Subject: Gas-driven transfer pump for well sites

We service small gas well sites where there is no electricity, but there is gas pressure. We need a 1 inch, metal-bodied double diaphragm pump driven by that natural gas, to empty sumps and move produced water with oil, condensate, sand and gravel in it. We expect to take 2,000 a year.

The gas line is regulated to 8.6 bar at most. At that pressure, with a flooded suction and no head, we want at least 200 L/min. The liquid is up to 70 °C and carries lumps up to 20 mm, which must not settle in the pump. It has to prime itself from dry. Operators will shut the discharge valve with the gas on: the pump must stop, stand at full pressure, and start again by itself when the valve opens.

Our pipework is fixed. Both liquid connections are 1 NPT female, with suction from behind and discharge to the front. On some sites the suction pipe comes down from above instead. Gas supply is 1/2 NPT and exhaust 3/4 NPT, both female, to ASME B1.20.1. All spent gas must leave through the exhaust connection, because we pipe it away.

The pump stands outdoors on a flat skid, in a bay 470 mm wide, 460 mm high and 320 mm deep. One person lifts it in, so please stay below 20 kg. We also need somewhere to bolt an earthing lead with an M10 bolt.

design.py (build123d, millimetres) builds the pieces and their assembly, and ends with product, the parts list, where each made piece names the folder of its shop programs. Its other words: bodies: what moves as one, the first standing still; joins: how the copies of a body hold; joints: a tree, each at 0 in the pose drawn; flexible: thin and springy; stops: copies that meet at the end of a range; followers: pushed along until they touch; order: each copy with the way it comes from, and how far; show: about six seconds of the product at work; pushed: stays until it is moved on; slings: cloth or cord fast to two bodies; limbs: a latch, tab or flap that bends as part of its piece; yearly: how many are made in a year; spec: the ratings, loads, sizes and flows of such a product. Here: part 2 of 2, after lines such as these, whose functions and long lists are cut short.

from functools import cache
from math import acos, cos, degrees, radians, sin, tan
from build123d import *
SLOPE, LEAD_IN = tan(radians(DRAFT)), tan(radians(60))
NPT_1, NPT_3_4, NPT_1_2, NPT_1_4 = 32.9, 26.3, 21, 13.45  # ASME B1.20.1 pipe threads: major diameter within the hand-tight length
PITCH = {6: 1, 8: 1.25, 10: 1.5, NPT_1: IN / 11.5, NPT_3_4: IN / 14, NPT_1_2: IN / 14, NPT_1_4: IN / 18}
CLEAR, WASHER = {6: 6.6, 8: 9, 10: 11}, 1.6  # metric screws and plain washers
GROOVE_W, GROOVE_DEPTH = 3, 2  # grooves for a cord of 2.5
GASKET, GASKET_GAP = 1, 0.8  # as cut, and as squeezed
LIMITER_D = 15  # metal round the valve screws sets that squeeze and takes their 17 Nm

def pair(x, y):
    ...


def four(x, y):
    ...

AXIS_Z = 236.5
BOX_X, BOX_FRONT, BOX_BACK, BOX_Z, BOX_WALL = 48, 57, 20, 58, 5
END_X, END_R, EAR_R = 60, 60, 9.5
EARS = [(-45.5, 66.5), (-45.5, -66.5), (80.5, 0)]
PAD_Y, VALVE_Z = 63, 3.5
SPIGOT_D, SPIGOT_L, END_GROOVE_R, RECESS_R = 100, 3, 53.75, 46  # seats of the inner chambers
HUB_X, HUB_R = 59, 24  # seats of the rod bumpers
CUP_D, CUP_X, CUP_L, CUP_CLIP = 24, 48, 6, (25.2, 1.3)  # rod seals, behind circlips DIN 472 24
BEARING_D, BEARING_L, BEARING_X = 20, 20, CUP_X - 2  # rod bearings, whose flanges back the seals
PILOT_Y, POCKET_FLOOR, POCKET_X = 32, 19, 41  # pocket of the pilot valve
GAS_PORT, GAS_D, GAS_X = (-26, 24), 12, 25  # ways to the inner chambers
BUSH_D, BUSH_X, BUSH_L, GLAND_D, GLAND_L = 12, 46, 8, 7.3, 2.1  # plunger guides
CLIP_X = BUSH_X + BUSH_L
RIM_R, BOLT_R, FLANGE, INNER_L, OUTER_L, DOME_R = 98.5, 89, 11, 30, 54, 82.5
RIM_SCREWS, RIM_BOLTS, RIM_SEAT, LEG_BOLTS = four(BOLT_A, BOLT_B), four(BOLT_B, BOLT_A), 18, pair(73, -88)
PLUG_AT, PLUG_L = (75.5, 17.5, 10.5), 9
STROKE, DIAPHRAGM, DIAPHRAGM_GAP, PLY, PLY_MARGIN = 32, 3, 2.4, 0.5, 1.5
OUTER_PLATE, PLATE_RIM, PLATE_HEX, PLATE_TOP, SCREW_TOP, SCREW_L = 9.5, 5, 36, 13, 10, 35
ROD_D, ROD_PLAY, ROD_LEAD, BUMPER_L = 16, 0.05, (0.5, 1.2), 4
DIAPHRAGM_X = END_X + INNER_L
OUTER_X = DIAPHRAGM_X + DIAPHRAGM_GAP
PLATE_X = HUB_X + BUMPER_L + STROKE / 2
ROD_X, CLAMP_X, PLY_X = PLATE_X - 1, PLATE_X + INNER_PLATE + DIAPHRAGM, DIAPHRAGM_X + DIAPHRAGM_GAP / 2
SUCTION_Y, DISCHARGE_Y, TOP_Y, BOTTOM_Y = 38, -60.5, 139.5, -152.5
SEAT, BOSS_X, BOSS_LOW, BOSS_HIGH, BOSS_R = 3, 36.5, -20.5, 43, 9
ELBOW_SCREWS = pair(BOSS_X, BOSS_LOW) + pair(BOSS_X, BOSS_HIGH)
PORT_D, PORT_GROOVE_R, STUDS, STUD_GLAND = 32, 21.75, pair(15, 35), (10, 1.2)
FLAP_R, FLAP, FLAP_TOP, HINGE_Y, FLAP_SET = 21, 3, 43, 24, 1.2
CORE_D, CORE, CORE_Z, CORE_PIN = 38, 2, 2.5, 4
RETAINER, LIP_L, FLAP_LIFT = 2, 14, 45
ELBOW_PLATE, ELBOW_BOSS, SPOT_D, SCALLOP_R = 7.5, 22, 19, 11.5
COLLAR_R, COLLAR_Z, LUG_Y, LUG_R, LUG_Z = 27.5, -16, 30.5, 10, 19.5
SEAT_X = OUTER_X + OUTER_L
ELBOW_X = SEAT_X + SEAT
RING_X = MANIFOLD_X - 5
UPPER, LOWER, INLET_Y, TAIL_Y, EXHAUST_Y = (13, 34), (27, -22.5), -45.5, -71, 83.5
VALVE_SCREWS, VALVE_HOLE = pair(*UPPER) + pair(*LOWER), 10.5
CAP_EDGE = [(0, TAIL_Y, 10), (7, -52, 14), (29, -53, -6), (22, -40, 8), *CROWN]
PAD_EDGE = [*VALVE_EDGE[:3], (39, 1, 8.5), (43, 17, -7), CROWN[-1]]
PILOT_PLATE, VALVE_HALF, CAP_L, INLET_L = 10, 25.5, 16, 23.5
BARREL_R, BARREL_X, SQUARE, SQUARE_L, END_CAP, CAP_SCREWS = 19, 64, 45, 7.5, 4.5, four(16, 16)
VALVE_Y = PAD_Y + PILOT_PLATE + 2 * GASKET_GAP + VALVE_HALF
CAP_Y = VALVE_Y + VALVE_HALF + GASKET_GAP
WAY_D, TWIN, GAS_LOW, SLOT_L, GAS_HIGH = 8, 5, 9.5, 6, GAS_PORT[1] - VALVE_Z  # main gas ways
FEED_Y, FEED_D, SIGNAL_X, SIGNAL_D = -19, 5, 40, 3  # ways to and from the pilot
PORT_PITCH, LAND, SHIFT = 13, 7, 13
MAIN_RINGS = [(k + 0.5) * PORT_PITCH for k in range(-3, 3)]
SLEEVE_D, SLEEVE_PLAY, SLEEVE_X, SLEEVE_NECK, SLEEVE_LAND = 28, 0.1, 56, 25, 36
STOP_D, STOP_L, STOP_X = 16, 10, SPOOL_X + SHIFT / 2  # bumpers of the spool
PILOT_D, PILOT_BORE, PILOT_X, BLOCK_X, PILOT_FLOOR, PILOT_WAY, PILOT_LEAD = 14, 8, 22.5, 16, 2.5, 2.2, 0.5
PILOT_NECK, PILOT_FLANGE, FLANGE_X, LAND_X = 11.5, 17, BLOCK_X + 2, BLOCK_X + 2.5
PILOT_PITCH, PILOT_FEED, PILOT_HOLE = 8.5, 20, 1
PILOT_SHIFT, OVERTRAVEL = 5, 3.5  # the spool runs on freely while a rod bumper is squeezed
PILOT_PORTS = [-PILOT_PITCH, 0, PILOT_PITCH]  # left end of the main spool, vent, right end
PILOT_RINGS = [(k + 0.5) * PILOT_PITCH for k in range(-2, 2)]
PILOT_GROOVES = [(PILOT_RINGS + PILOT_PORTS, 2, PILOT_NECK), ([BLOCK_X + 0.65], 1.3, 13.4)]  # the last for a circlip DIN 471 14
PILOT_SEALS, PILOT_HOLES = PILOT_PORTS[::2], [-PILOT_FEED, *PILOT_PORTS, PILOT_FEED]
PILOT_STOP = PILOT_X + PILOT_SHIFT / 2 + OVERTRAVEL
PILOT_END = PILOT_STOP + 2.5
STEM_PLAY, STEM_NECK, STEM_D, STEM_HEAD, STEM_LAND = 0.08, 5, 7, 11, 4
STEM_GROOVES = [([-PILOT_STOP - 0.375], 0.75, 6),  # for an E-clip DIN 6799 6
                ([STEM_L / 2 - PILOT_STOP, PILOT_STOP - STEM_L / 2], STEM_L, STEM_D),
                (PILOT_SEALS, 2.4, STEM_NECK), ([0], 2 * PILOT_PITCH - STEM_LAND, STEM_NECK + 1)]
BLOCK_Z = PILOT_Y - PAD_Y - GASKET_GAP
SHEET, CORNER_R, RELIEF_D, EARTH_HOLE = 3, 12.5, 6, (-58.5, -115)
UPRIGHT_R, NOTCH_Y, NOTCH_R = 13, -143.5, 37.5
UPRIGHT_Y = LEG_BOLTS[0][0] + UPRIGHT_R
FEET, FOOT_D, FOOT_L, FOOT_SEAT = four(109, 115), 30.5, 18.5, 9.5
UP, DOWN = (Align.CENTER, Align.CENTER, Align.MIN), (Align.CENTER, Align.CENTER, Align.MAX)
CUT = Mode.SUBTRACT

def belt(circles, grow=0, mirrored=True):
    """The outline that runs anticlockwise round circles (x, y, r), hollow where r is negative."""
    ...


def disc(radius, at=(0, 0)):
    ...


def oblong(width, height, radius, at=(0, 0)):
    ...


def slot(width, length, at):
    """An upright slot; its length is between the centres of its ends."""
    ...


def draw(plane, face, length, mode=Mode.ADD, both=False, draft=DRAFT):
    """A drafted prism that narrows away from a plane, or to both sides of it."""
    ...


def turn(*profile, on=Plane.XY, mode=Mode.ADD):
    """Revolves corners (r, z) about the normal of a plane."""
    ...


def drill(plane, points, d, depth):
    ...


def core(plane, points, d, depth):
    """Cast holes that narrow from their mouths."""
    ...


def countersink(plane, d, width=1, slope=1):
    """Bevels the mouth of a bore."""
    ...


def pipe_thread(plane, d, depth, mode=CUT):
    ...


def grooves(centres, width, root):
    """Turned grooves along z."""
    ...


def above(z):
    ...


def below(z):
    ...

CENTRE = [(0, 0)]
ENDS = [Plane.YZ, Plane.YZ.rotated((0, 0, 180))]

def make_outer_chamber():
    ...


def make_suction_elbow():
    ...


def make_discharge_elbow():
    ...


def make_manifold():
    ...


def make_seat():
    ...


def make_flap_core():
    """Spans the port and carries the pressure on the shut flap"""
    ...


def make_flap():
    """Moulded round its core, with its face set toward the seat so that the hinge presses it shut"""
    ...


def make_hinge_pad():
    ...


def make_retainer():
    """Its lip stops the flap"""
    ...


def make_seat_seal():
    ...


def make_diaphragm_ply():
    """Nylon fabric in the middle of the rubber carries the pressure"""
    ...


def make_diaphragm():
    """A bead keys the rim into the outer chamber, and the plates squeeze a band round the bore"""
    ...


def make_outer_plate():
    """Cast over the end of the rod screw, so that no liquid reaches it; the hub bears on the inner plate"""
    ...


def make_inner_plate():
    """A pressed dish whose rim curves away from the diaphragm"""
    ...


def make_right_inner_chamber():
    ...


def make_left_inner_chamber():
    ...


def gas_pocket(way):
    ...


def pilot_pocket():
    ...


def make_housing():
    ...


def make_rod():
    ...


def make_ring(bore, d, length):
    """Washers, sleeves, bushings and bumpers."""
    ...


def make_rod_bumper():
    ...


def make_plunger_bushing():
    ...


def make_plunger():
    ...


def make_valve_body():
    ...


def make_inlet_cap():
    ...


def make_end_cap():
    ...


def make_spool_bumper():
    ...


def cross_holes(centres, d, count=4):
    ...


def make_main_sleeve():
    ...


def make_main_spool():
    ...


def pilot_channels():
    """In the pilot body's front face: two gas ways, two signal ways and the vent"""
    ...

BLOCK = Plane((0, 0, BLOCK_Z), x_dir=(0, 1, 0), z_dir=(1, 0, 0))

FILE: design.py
@cache
def pilot_body_moulding():
    """A plate that carries the pilot's barrel on a web; its ribs follow the sealing lines of both gaskets."""
    walls = [Face(channel.wire().offset_2d(3.5)) for channel in pilot_channels()]
    bosses = [disc(LIMITER_D / 2 + 4, at) for at in VALVE_SCREWS]
    spine = [disc(FEED_D / 2 + 5, (0, FEED_Y)), oblong(4.5, 60, 1, (0, -33))]
    band = Face(pilot_pocket().wire().offset_2d(4)) - Face(pilot_pocket().wire().offset_2d(-0.5))
    pockets = [Face(face.outer_wire().offset_2d(1)) for face in (belt(PAD_EDGE, -3.5) - walls - bosses - spine - band).faces()]
    with BuildPart() as body:
        draw(above(0), belt(PAD_EDGE), PILOT_PLATE)
        draw(BLOCK, belt([(0, 0, 10.3), (3.5, 11.5, -1), (3.5, -1.7 - BLOCK_Z, -1), (9.5, 0.8 - BLOCK_Z, 1.5)]), BLOCK_X, both=True, draft=1)
        for pocket in [*pockets, *pilot_channels()]:
            draw(below(PILOT_PLATE), pocket, PILOT_PLATE - PILOT_FLOOR, CUT)
        for points, d in (VALVE_SCREWS, LIMITER_D + 0.8), (pair(GAS_X, GAS_HIGH), GAS_D), ([(0, FEED_Y)], FEED_D):
            core(above(PILOT_PLATE), points, d, PILOT_PLATE)
        for side in ENDS:
            core(side.offset(BLOCK_X), [(0, BLOCK_Z)], PILOT_D - 0.6, BLOCK_X)
            countersink(Plane(BLOCK.origin, z_dir=side.z_dir).offset(BLOCK_X), PILOT_D, PILOT_LEAD, LEAD_IN)
    return body.part


def make_pilot_body():
    with BuildPart() as body:
        add(pilot_body_moulding())
        drill(BLOCK.offset(BLOCK_X), CENTRE, PILOT_D, 2 * BLOCK_X)
        drill(above(PILOT_PLATE), [(x, 0) for x in PILOT_PORTS], PILOT_WAY, PILOT_PLATE - BLOCK_Z)
    return body.part


def make_limiter():
    """Spans the pilot body and both its gaskets"""
    return make_ring(VALVE_HOLE, LIMITER_D, PILOT_PLATE + 2 * GASKET_GAP)


def make_pilot_sleeve():
    r, bore, neck, flange = (PILOT_D - SLEEVE_PLAY) / 2, PILOT_BORE / 2, PILOT_NECK / 2, PILOT_FLANGE / 2
    with BuildPart() as sleeve:
        turn((bore, -PILOT_X), (neck, -PILOT_X), (neck, -FLANGE_X), (flange, -FLANGE_X), (flange, -BLOCK_X), (r, -BLOCK_X),
             (r, LAND_X), (neck, LAND_X), (neck, PILOT_X), (bore, PILOT_X))
        for groove in PILOT_GROOVES:
            grooves(*groove)
        cross_holes(PILOT_HOLES, PILOT_HOLE)
        for end in above(PILOT_X), below(-PILOT_X):
            countersink(end, PILOT_BORE, PILOT_LEAD, LEAD_IN)
    return sleeve.part


def make_pilot_spool():
    r, head = (PILOT_BORE - STEM_PLAY) / 2, STEM_HEAD / 2
    with BuildPart() as spool:
        turn((0, -PILOT_END), (r - 0.3, -PILOT_END), (r, 0.5 - PILOT_END), (r, PILOT_STOP), (head, PILOT_STOP), (head, PILOT_END), (0, PILOT_END))
        for groove in STEM_GROOVES:
            grooves(*groove)
    return spool.part


def gasket(edge, screws, d, openings):
    with BuildPart() as sheet:
        extrude(edge - openings, GASKET)
        drill(above(GASKET), screws, d, GASKET)
    return sheet.part


def make_housing_gasket():
    return gasket(belt(PAD_EDGE), VALVE_SCREWS, LIMITER_D + 0.5, [gas_pocket(1), gas_pocket(-1), pilot_pocket()])


def make_valve_gasket():
    return gasket(belt(PAD_EDGE), VALVE_SCREWS, LIMITER_D + 0.5, [*pilot_channels(), disc(FEED_D / 2, (0, FEED_Y))])


def make_inlet_gasket():
    ports = [disc(FEED_D / 2, (0, FEED_Y)), *(slot(WAY_D, 2 * TWIN, at) for at in pair(2 * PORT_PITCH, 0))]
    return gasket(belt(CAP_EDGE), VALVE_SCREWS, LIMITER_D + 0.5, [*ports, disc(CLEAR[8] / 2, (0, TAIL_Y))])


def make_end_gasket():
    return gasket(oblong(SQUARE, SQUARE, 1), CAP_SCREWS, CLEAR[6], [disc(SLEEVE_D / 2 + 0.5)])


# ---------------------------------------------------------------- stand

def stand_base():
    (x, y), waist = FEET[0], DIAPHRAGM_X
    return belt([(x, -y, CORNER_R), (waist + 1, -UPRIGHT_Y, -1), (waist + 1, UPRIGHT_Y, -1), (x, y, CORNER_R)])

def stand_upright():
    """Two ears, and a notch for the lower manifold; heights from the underside of the base."""
    (y, ear), axis = LEG_BOLTS[0], AXIS_Z - FOOT_L
    edge = belt([(y, -20, UPRIGHT_R), (y, axis + ear, UPRIGHT_R), (0, axis + NOTCH_Y, -NOTCH_R)])
    return edge - [oblong(200, 100, 1, (0, 2 * SHEET - 50)), *(disc(CLEAR[10] / 2, at) for at in pair(y, axis + ear))]


def make_stand():
    start = DIAPHRAGM_X - SHEET
    with BuildPart() as stand:
        extrude(stand_base() - [oblong(20, 2 * UPRIGHT_Y, 1, at) for at in pair(start + 10, 0)], SHEET)
        with BuildSketch(), Locations(*four(DIAPHRAGM_X, UPRIGHT_Y)):
            SlotCenterToCenter(2 * SHEET, RELIEF_D)
        extrude(amount=SHEET, mode=CUT)
        for side in ENDS:
            with BuildSketch(side.offset(start)):
                Rectangle(2 * UPRIGHT_Y - RELIEF_D, SHEET, align=(Align.CENTER, Align.MIN))
            revolve(axis=Axis(side.z_dir * start + Vector(0, 0, 2 * SHEET), -side.x_dir), revolution_arc=90)
            extrude(side.offset(DIAPHRAGM_X) * stand_upright(), SHEET)
        drill(above(SHEET), FEET, CLEAR[6], SHEET)
        drill(above(SHEET), [EARTH_HOLE], 11, SHEET)
    return stand.part


def make_foot():
    with BuildPart() as foot:
        turn((8, 0), (FOOT_D / 2, 0, 0.5), (FOOT_D / 2, FOOT_L), (3.2, FOOT_L), (3.2, FOOT_SEAT), (7.5, FOOT_SEAT))
    return foot.part


# ---------------------------------------------------------------- bought parts

HEX = {6: (10, 4, 5.2), 8: (13, 5.3, 6.8), 10: (16, 6.4, 8.4)}  # across flats, head, nut


def make_screw(d, length):
    with BuildPart() as screw:
        with BuildSketch():
            RegularPolygon(HEX[d][0] / 2, 6, major_radius=False)
        extrude(amount=HEX[d][1])
        Cylinder(d / 2, length, align=DOWN)
    return screw.part


def make_nut(d, collar_l=0):
    with BuildPart() as nut:
        with BuildSketch():
            RegularPolygon(HEX[d][0] / 2, 6, major_radius=False)
        extrude(amount=HEX[d][2])
        Cylinder(0.7 * d, HEX[d][2] + collar_l, align=UP)
        Hole(d / 2)
    return nut.part


def make_stud(d, length, head=0):
    with BuildPart() as stud:
        Cylinder(d / 2, length, align=DOWN)
        if head:
            Cylinder(d, head, align=UP)
    return stud.part


def make_pipe_plug():
    with BuildPart() as plug:
        pipe_thread(Plane.XY, NPT_1_4, PLUG_L, Mode.ADD)
        with BuildSketch():
            RegularPolygon(6.35 / 2, 6, major_radius=False)
        extrude(amount=-6, mode=CUT)
    return plug.part


def make_o_ring(bore, cord):
    with BuildPart() as ring:
        Torus((bore + cord) / 2, cord / 2)
    return ring.part


def make_bearing():
    bore, r, flange, step = ROD_D / 2 + 0.01, (BEARING_D + 0.05) / 2, CUP_D / 2 - 0.1, BEARING_X - CUP_X
    with BuildPart() as bearing:
        turn((bore, 0), (flange, 0), (flange, step), (r, step), (r, -BEARING_L), (bore, -BEARING_L))
    return bearing.part

def make_u_cup():
    a, b = ROD_D / 2, CUP_D / 2
    with BuildPart() as cup:
        turn((a, 0), (b, 0), (b + 0.25, 5.5), (b - 1, 5.5), ((a + b) / 2, 2.5), (a + 1, 5.5), (a - 0.25, 5.5))
    return cup.part


def make_circlip(bore, d, thickness=1):
    with BuildPart() as clip:
        add(make_ring(bore, d, thickness))
        Box(d, 2.5, 4, align=(Align.MIN, Align.CENTER, Align.CENTER), mode=CUT)
    return clip.part


def places(frames, z, points=CENTRE, over=False):
    """The points at height z in each frame, turned over if asked."""
    return [frame * Pos(x, y, z) * Rot(Y=180 * over) for frame in frames for x, y in points]


if __name__ == "__main__":
    pump, floor = Pos(Z=AXIS_Z), [Location()]
    sides = [pump * side.location for side in ENDS]
    manifolds = [pump * Pos(Z=TOP_Y), pump * Pos(Z=BOTTOM_Y) * Rot(X=180)]
    elbows = places(sides, ELBOW_X, [(0, SUCTION_Y), (0, DISCHARGE_Y)])
    lugs = places(sides, ELBOW_X + LUG_Z, [(0, TOP_Y + LUG_Y), (0, BOTTOM_Y - LUG_Y)])
    seats = places(sides, ELBOW_X, [(0, SUCTION_Y)], over=True) + places(sides, SEAT_X, [(0, DISCHARGE_Y)])
    ears = places(sides[:1], BOX_X, EARS, True) + places(sides[1:], BOX_X, [(-x, y) for x, y in EARS], True)
    rims = places(sides, END_X + RIM_SEAT, RIM_SCREWS, over=True)
    bosses = places(elbows, ELBOW_BOSS, ELBOW_SCREWS)
    front = pump * Pos(Z=VALVE_Z) * Plane.XZ.location
    tail = places([front], CAP_Y + INLET_L, [(0, TAIL_Y)])
    main, pilot = ([pump * Pos(0, -y, VALVE_Z) * side.location for side in ENDS] for y in (VALVE_Y, PILOT_Y))
    pilot_spool = pilot[0] * Pos(Z=-PILOT_SHIFT / 2)
    squeeze = (GASKET - GASKET_GAP) / 2

    def copies(piece, where):
        return [place * piece for place in where]

    assembly = Compound(children=[
        pump * make_housing(),  # Centre housing-1
        *copies(make_bearing(), places(sides, CUP_X)),  # Sleeve bearing
        *copies(make_u_cup(), places(sides, CUP_X)),  # U-cup seal
        *copies(make_circlip(20, CUP_CLIP[0], 1.2), places(sides, CUP_X + CUP_L)),  # Seal circlip
        *copies(make_o_ring(4.8, 1.5), places(pilot, BUSH_X - GLAND_L / 2)),  # Plunger O-ring
        *copies(make_plunger_bushing(), places(pilot, BUSH_X)),  # Plunger bushing
        *copies(make_circlip(9, 12.5), places(pilot, CLIP_X)),  # Bushing circlip
        *copies(make_plunger(), places([pilot_spool, pilot_spool * Rot(Y=180)], PILOT_END)),  # Plunger
        *copies(make_o_ring(105, 2.5), places(sides, END_X - GROOVE_DEPTH / 2)),  # Chamber O-ring
        sides[0] * Pos(Z=END_X) * make_right_inner_chamber(),  # Right inner chamber-1
        sides[1] * Pos(Z=END_X) * make_left_inner_chamber(),  # Left inner chamber-1
        *copies(make_pipe_plug(), places([pump * Plane.XZ.location], -PLUG_AT[0], pair(END_X + PLUG_AT[2], PLUG_AT[1]), True)),  # Pipe plug
        *copies(make_ring(8.4, 16, WASHER), ears + rims + bosses + lugs + tail),  # Washer
        *copies(make_screw(8, 25), places(ears, WASHER)),  # Ear screw
        sides[0] * make_rod(),  # Rod-1
        *copies(make_rod_bumper(), places(sides, PLATE_X - BUMPER_L)),  # Rod bumper
        *copies(make_ring(10.2, 15.9, 1), places(sides, ROD_X)),  # Sealing washer
        *copies(make_inner_plate(), places(sides, PLATE_X)),  # Inner plate
        *copies(make_diaphragm(), places(sides, PLY_X)),  # Diaphragm
        *copies(make_diaphragm_ply(), places(sides, PLY_X)),  # Diaphragm ply
        *copies(make_outer_plate(), places(sides, CLAMP_X)),  # Outer plate
        *copies(make_stud(10, SCREW_L), places(sides, CLAMP_X + SCREW_TOP)),  # Rod screw
        *copies(make_outer_chamber(), places(sides, OUTER_X)),  # Outer chamber
        *copies(make_screw(8, 30), places(rims, WASHER)),  # Rim screw
        *copies(make_screw(8, 35), places(sides, OUTER_X + FLANGE, RIM_BOLTS)),  # Rim bolt
        *copies(make_nut(8), places(sides, END_X + RIM_SEAT, RIM_BOLTS, True)),  # Nut
        *copies(make_o_ring(41, 2.5), places(seats, -GROOVE_DEPTH / 2)),  # Port O-ring
        *copies(make_stud(6, 30), places(seats, 20.5, STUDS)),  # Stud
        *copies(make_o_ring(6, 1.5), places(seats, -STUD_GLAND[1] / 2, STUDS)),  # Stud O-ring
        *copies(make_seat(), seats),  # Valve seat
        *copies(make_flap(), places(seats, SEAT)),  # Flap
        *copies(make_flap_core(), places(seats, SEAT + CORE_Z)),  # Flap core
        *copies(make_hinge_pad(), places(seats, SEAT + FLAP)),  # Hinge pad
        *copies(make_retainer(), places(seats, SEAT + 2 * FLAP)),  # Retainer
        *copies(make_nut(6, 1.8), places(seats, SEAT + 2 * FLAP + RETAINER, STUDS)),  # Flap nut
        *copies(make_seat_seal(), places(seats, SEAT - 0.25)),  # Seat seal
        *copies(make_suction_elbow(), elbows[::2]),  # Suction elbow
        *copies(make_discharge_elbow(), elbows[1::2]),  # Discharge elbow
        *copies(make_screw(8, 40), places(bosses, WASHER)),  # Elbow screw
        *copies(make_manifold(), manifolds),  # Manifold
        *copies(make_o_ring(40, 2.5), places([m * side.location for m in manifolds for side in ENDS], RING_X)),  # Manifold O-ring
        *copies(make_screw(8, 60), places(lugs, WASHER)),  # Lug screw
        front * Pos(Z=PAD_Y - squeeze) * make_housing_gasket(),  # Housing gasket-1
        front * Pos(Z=PAD_Y + GASKET_GAP) * make_pilot_body(),  # Pilot body-1
        *copies(make_limiter(), places([front], PAD_Y, VALVE_SCREWS)),  # Limiter
        pilot[0] * make_pilot_sleeve(),  # Pilot sleeve-1
        *copies(make_o_ring(11.5, 1.5), [pilot[0] * Pos(Z=z) for z in PILOT_RINGS]),  # Pilot sleeve O-ring
        pilot[0] * Pos(Z=BLOCK_X) * make_circlip(13.4, 18),  # Sleeve circlip-1
        pilot_spool * make_pilot_spool(),  # Pilot spool-1
        *copies(make_o_ring(STEM_NECK, 1.8), [pilot_spool * Pos(Z=z) for z in PILOT_SEALS]),  # Pilot spool O-ring
        pilot_spool * Pos(Z=-PILOT_STOP - 0.7) * make_circlip(6, 12, 0.7),  # Spool clip-1
        front * Pos(Z=VALVE_Y - VALVE_HALF - GASKET_GAP - squeeze) * make_valve_gasket(),  # Valve gasket-1
        front * Pos(Z=VALVE_Y) * make_valve_body(),  # Valve body-1
        main[0] * make_main_sleeve(),  # Main sleeve-1
        *copies(make_o_ring(24.5, 2), [main[0] * Pos(Z=z) for z in MAIN_RINGS]),  # Main sleeve O-ring
        main[0] * Pos(Z=-SHIFT / 2) * make_main_spool(),  # Main spool-1
        *copies(make_end_gasket(), places(main, BARREL_X - squeeze)),  # End gasket
        *copies(make_end_cap(), places(main, BARREL_X + GASKET_GAP)),  # End cap
        *copies(make_spool_bumper(), places(main, STOP_X)),  # Spool bumper
        *copies(make_screw(6, 14), places(main, BARREL_X + GASKET_GAP + END_CAP, CAP_SCREWS)),  # End cap screw
        front * Pos(Z=VALVE_Y + VALVE_HALF - squeeze) * make_inlet_gasket(),  # Inlet gasket-1
        front * Pos(Z=CAP_Y) * make_inlet_cap(),  # Inlet cap-1
        *copies(make_screw(8, 40), places(tail, WASHER)),  # Inlet cap screw
        *copies(make_ring(10.5, 25, 2), places([front], CAP_Y + CAP_L, VALVE_SCREWS)),  # Valve washer
        *copies(make_screw(10, 100), places([front], CAP_Y + CAP_L + 2, VALVE_SCREWS)),  # Valve screw
        Pos(Z=FOOT_L) * make_stand(),  # Stand-1
        *copies(make_screw(10, 30), places(sides, DIAPHRAGM_X - FLANGE, LEG_BOLTS, over=True)),  # Leg bolt
        *copies(make_ring(10.5, 20, 2), places(sides, DIAPHRAGM_X + SHEET, LEG_BOLTS)),  # Leg washer
        *copies(make_nut(10), places(sides, DIAPHRAGM_X + SHEET + 2, LEG_BOLTS)),  # Leg nut
        *copies(make_foot(), places(floor, 0, FEET)),  # Foot
        *copies(make_stud(6, 20, 4.6), places(floor, FOOT_SEAT, FEET, over=True)),  # Foot screw
        *copies(make_nut(6, 1.8), places(floor, FOOT_L + SHEET, FEET)),  # Foot nut
    ])


def each(name, first, last=None):
    """The copies first to last, or 1 to first."""
    return [f"{name}-{k}" for k in (range(first, last + 1) if last else range(1, first + 1))]


def share(name, k, count, after=0):
    """The k-th set of so many copies."""
    return each(name, after + (k - 1) * count + 1, after + k * count)


def put(way, travel, *steps):
    return [{"put": [step] if isinstance(step, str) else step, "from": way, "travel": travel} for step in steps]


def group(name, first, *steps):
    return {"group": name, "steps": [{"put": [first]}, *steps]}


RIGHT, LEFT, FRONT, BACK, OVER, UNDER = [1, 0, 0], [-1, 0, 0], [0, -1, 0], [0, 1, 0], [0, 0, 1], [0, 0, -1]
OUTWARD, INWARD = {1: RIGHT, 2: LEFT}, {1: LEFT, 2: RIGHT}
HAND = {1: "Right", 2: "Left"}
INSERTS = {"Flap": "Flap core", "Diaphragm": "Diaphragm ply", "Outer plate": "Rod screw"}


def from_between(k, length, ways, *sets):
    """Fasteners that are brought in between the chambers, each from its own way, and pushed outward."""
    return [{"put": [copy], "path": [Vector(INWARD[k]) * length, Vector(way) * 100]} for names in sets for copy, way in zip(names, ways)]


def housing_end(k):
    return [*put(OUTWARD[k], 40, f"Sleeve bearing-{k}", f"U-cup seal-{k}", f"Seal circlip-{k}"),
            *put(OUTWARD[k], 40, f"Plunger O-ring-{k}", f"Plunger bushing-{k}", f"Bushing circlip-{k}"),
            *from_between(k, 45, [FRONT], [f"Plunger-{k}"]),
            *put(OUTWARD[k], 40, f"Chamber O-ring-{k}", f"{HAND[k]} inner chamber-1"), *put(BACK, 40, f"Pipe plug-{k}"),
            *from_between(k, 27, [OVER, UNDER, BACK], share("Washer", k, 3), share("Ear screw", k, 3))]


def valve_end(k):
    return [group(f"end cap {k}", f"End cap-{k}", *put(INWARD[k], 20, f"Spool bumper-{k}", f"End gasket-{k}")),
            *put(OUTWARD[k], 30, f"@end cap {k}", share("End cap screw", k, 4))]


def moulded(name, k):
    """A piece and the insert that it is moulded over."""
    return [f"{name}-{k}", f"{INSERTS[name]}-{k}"]


def moulding(name, k, way):
    piece, insert = moulded(name, k)
    return group(f"{name.lower()} {k}", insert, *put(way, 40, piece))


def flap_stack(k, way):
    return [moulding("Flap", k, way),
            *put(way, 40, f"Port O-ring-{k}", share("Stud", k, 2), share("Stud O-ring", k, 2), f"Valve seat-{k}", f"@flap {k}",
                 f"Hinge pad-{k}", f"Retainer-{k}", share("Flap nut", k, 2))]


def wet_end(k):
    out = OUTWARD[k]
    return [moulding("Diaphragm", k, out), moulding("Outer plate", k, out),
            *put(out, 60, f"Rod bumper-{k}", f"Sealing washer-{k}", f"Inner plate-{k}", f"@diaphragm {k}", f"@outer plate {k}"),
            *put(out, 60, f"Outer chamber-{k}", share("Rim bolt", k, 4), f"Seat seal-{k}"),
            *from_between(k, 32, [OVER, OVER, UNDER, UNDER], share("Washer", k, 4, 6), share("Rim screw", k, 4)),
            *from_between(k, 12, ([BACK, FRONT] * 3)[k - 1:], share("Nut", k, 4)), *flap_stack(k + 2, out)]


def elbow_pair(k):
    return [group(f"suction {k}", f"Suction elbow-{k}", *flap_stack(k, INWARD[k])),
            group(f"discharge {k}", f"Discharge elbow-{k}", *put(INWARD[k], 10, f"Seat seal-{k + 2}")),
            *put(OUTWARD[k], 70, f"@suction {k}", f"@discharge {k}", share("Washer", k, 8, 14), share("Elbow screw", k, 8))]


ORDER = [
    {"put": ["Centre housing-1"]}, *housing_end(1), *housing_end(2), *put(RIGHT, 190, "Rod-1"), *wet_end(1), *wet_end(2),
    group("pilot sleeve", "Pilot sleeve-1", *put(RIGHT, 50, each("Pilot sleeve O-ring", 4))),
    group("pilot spool", "Pilot spool-1", *put(LEFT, 60, each("Pilot spool O-ring", 2))),
    group("pilot", "Pilot body-1", *put(LEFT, 60, "@pilot sleeve"), *put(RIGHT, 70, "Sleeve circlip-1", "@pilot spool"), *put(FRONT, 15, "Spool clip-1")),
    group("main sleeve", "Main sleeve-1", *put(RIGHT, 100, each("Main sleeve O-ring", 6))),
    group("main valve", "Valve body-1", *valve_end(2), *put(RIGHT, 130, "@main sleeve", "Main spool-1"), *valve_end(1),
          *put(FRONT, 70, "Inlet gasket-1", "Inlet cap-1", "Washer-35", "Inlet cap screw-1")),
    *put(FRONT, 110, "Housing gasket-1", "@pilot", each("Limiter", 4), "Valve gasket-1", "@main valve",
         each("Valve washer", 4), each("Valve screw", 4)),
    *elbow_pair(1),
    group("upper manifold", "Manifold-1", *put(RIGHT, 15, "Manifold O-ring-1"), *put(LEFT, 15, "Manifold O-ring-2")),
    group("lower manifold", "Manifold-2", *put(RIGHT, 15, "Manifold O-ring-3"), *put(LEFT, 15, "Manifold O-ring-4")),
    *put(LEFT, 20, "@upper manifold", "@lower manifold"), *elbow_pair(2),
    *(step for k in (1, 2) for step in put(OUTWARD[k], 70, share("Washer", k, 2, 30), share("Lug screw", k, 2))),
    group("stand", "Stand-1", *put(UNDER, 30, each("Foot", 4), each("Foot screw", 4)), *put(OVER, 15, each("Foot nut", 4))),
    *put(UNDER, 150, "@stand"),
    *(step for k in (1, 2) for step in from_between(k, 32, [UNDER, UNDER], share("Leg bolt", k, 2))),
    *(step for k in (1, 2) for step in put(OUTWARD[k], 20, share("Leg washer", k, 2), share("Leg nut", k, 2))),
]


def made(material, finish, *names):
    return {name: {"folder": name.lower().replace(" ", "_"), "material": material, "finish": finish} for name in names}


def slide(name, body, y, z, axis, *ends, **more):
    return {"name": name, "type": "slide", "on": "frame", "moves": body, "at": [0, y, AXIS_Z + z], "axis": axis, "range": ends, **more}


BOUGHT = {"Washer": "ISO7089 M8", "Ear screw": "ISO4017 M8x25", "Rim screw": "ISO4017 M8x30", "Rim bolt": "ISO4017 M8x35",
          "Elbow screw": "ISO4017 M8x40", "Lug screw": "ISO4017 M8x60", "Inlet cap screw": "ISO4017 M8x40", "Nut": "ISO4032 M8",
          "End cap screw": "ISO4017 M6x14", "Valve screw": "ISO4017 M10x100", "Leg bolt": "ISO4017 M10x30", "Leg washer": "ISO7089 M10",
          "Leg nut": "ISO4032 M10", "Foot screw": "ISO7045 M6x20", "Foot nut": "ISO7040 M6", "Spool clip": "DIN6799 6"}
STAINLESS = {"Rod screw": f"ROD M10x{SCREW_L}", "Stud": "ROD M6x30", "Flap nut": "ISO7040 M6"}
O_RINGS = {"Plunger": "4.8x1.5", "Chamber": "105x2.5", "Port": "41x2.5", "Stud": "6x1.5", "Manifold": "40x2.5",
           "Pilot sleeve": "11.5x1.5", "Pilot spool": "5x1.8", "Main sleeve": "24.5x2"}
TRIP = STROKE / 2 - PILOT_SHIFT
FLAPS = [("right suction", SEAT_X - FLAP / 2, SUCTION_Y, BACK), ("left suction", FLAP / 2 - SEAT_X, SUCTION_Y, FRONT),
         ("right discharge", ELBOW_X + FLAP / 2, DISCHARGE_Y, FRONT), ("left discharge", -ELBOW_X - FLAP / 2, DISCHARGE_Y, BACK)]
BAR = 8.6
GAS_IN, GAS_ROOM = [0, 3 - CAP_Y - INLET_L, AXIS_Z + VALVE_Z + INLET_Y], [HUB_X + 10, 0, AXIS_Z + RECESS_R]

product = {
    "name": "Gas-operated double diaphragm pump, 1 inch, flap valves",
    "yearly": 2000,

    "pieces": {
        **made("aluminium A380", "aluminium", "Right inner chamber", "Left inner chamber", "Inlet cap", "End cap"),
        **made("aluminium A356", "aluminium", "Centre housing", "Outer chamber", "Outer plate", "Suction elbow", "Discharge elbow",
               "Manifold", "Valve body"),
        **made("rubber NBR", "black rubber", "Diaphragm", "Flap", "Hinge pad", "Seat seal", "Rod bumper", "Spool bumper", "Foot",
               "Housing gasket", "Valve gasket", "Inlet gasket", "End gasket"),
        **made("stainless steel 316", "stainless steel", "Valve seat", "Retainer"),
        **made("stainless steel 420", "stainless steel", "Rod", "Main sleeve", "Main spool"),
        **made("stainless steel 303", "stainless steel", "Plunger", "Pilot spool"),
        **made("structural steel S355", "zinc steel", "Inner plate"),
        **made("mild steel S235", "zinc steel", "Stand"),
        **made("brass C360", "brass", "Pilot sleeve", "Limiter"),
        **made("PP-GF30", "grey plastic", "Pilot body"),
        **made("acetal (POM)", "white plastic", "Plunger bushing"),
        **made("aluminium 5052-H32", "aluminium", "Flap core"),
        **made("fabric", "white fabric", "Diaphragm ply"),
        **{name: {"bought": size} for name, size in BOUGHT.items()},
        **{name: {"bought": size, "material": "stainless steel 316"} for name, size in STAINLESS.items()},
        **{f"{name} O-ring": {"bought": f"ORING {size}", "material": "rubber NBR"} for name, size in O_RINGS.items()},
        "Sleeve bearing": {"bought": "oil-filled bronze flanged bush 16 x 20 x 20, flange 24 x 2", "material": "sintered bronze", "finish": "bronze"},
        "U-cup seal": {"bought": "U-cup rod seal 16 x 24 x 5.5", "material": "rubber NBR", "finish": "black rubber"},
        "Sealing washer": {"bought": "copper sealing washer DIN 7603 10 x 16 x 1", "material": "copper", "finish": "copper"},
        "Pipe plug": {"bought": "socket pipe plug 1/4 NPT", "material": "mild steel S235", "finish": "zinc steel",
                      "threads": [{"male": True, "d": NPT_1_4, "pitch": PITCH[NPT_1_4], "from": [0, 0, 0], "to": [0, 0, -PLUG_L]}]},
        "Valve washer": {"bought": "flat washer 10.5 x 25 x 2", "material": "mild steel S235", "finish": "zinc steel"},
        **{name: {"bought": f"internal circlip DIN 472 {size}", "material": "stainless spring steel 301", "finish": "stainless steel",
                  "flexible": True} for name, size in (("Bushing circlip", "12 x 1"), ("Seal circlip", "24 x 1.2"))},
        "Sleeve circlip": {"bought": "external circlip DIN 471 14 x 1", "material": "spring steel", "finish": "blackened steel", "flexible": True},
    },
    "bodies": {
        "frame": [],
        "rod": ["Rod-1", *(copy for name in ("Rod bumper", "Sealing washer", "Inner plate", "Outer plate", "Rod screw") for copy in each(name, 2))],
        "pilot": ["Pilot spool-1", "Spool clip-1", *each("Pilot spool O-ring", 2), *each("Plunger", 2)],
        "spool": ["Main spool-1"],
    },
    "joins": [*([f"Sleeve bearing-{k}", "Centre housing-1", "press"] for k in (1, 2)),
              *([f"Rod bumper-{k}", "Rod-1", "press"] for k in (1, 2)),
              *([f"Spool bumper-{k}", f"End cap-{k}", "press"] for k in (1, 2)),
              *([*moulded(name, k), "overmould"] for name in ("Diaphragm", "Outer plate") for k in (1, 2)),
              *([*moulded("Flap", k), "overmould"] for k in (1, 2, 3, 4)),
              ["Sleeve circlip-1", "Pilot sleeve-1", "snap"]],
    "joints": [
        slide("stroke", "rod", 0, 0, RIGHT, -STROKE / 2, STROKE / 2, holds_by="load"),
        slide("pilot", "pilot", -PILOT_Y, VALVE_Z, RIGHT, -OVERTRAVEL, PILOT_SHIFT + OVERTRAVEL,
              holds_by=["Pilot spool O-ring-1", "Pilot sleeve-1"]),
        slide("spool", "spool", -VALVE_Y, VALVE_Z, RIGHT, 0, SHIFT, holds_by="load"),
    ],
    "stops": [{"joint": "stroke", "at": -STROKE / 2, "between": ["Rod bumper-1", "Centre housing-1"]},
              {"joint": "stroke", "at": STROKE / 2, "between": ["Rod bumper-2", "Centre housing-1"]},
              {"joint": "pilot", "at": -OVERTRAVEL, "between": ["Pilot spool-1", "Pilot sleeve-1"]},
              {"joint": "pilot", "at": PILOT_SHIFT + OVERTRAVEL, "between": ["Spool clip-1", "Pilot sleeve-1"]},
              {"joint": "spool", "at": 0, "between": ["Main spool-1", "Spool bumper-2"]},
              {"joint": "spool", "at": SHIFT, "between": ["Main spool-1", "Spool bumper-1"]}],
    "followers": [{"joint": "pilot", "between": [f"Plunger-{k}", f"Inner plate-{k}"], "pushed": True} for k in (2, 1)],
    "limbs": [{"name": name, "of": f"Flap-{k}", "box": [[-25, -25, -2], [25, HINGE_Y, 7]], "at": [x, 0, AXIS_Z + y + HINGE_Y],
               "axis": axis, "range": [0, FLAP_LIFT], "with": [f"Flap core-{k}"]} for k, (name, x, y, axis) in enumerate(FLAPS, 1)],
    "slings": [[copy, "frame", "rod"] for k in (1, 2) for copy in moulded("Diaphragm", k)],  # fast at rim and centre, it folds between them
    "order": ORDER,
    "spec": {
        "size": [425, None, 414], "grams": 18100,
        "mates": [["Manifold-1", "1 NPT"], ["Manifold-2", "1 NPT"], ["Inlet cap-1", "1/2 NPT"], ["Valve body-1", "3/4 NPT"]],
        "loads": [{"in": f"{name}-1", "bar": BAR}
                  for name in ("Outer chamber", "Right inner chamber", "Discharge elbow", "Manifold", "Inlet cap", "Pilot body")],
        "flows": [{"of": "natural gas", "bar": BAR, "in": GAS_IN, "out": GAS_ROOM, "bore": 5, "open": {"spool": 0}, "shut": {"spool": SHIFT}}],
    },

    "show": [{"move": {"stroke": TRIP, "left suction": 40, "right discharge": 40}, "seconds": 0.8, "steady": True},
             {"move": {"stroke": STROKE / 2, "left suction": 0, "right discharge": 0}, "seconds": 1, "steady": True},
             {"move": {"spool": SHIFT}, "seconds": 0.3},
             {"move": {"stroke": -TRIP, "right suction": 40, "left discharge": 40}, "seconds": 1.8, "steady": True},
             {"move": {"stroke": -STROKE / 2, "right suction": 0, "left discharge": 0}, "seconds": 1, "steady": True},
             {"move": {"spool": 0}, "seconds": 0.3},
             {"move": {"stroke": 0, "left suction": 40, "right discharge": 40}, "seconds": 1}],
}
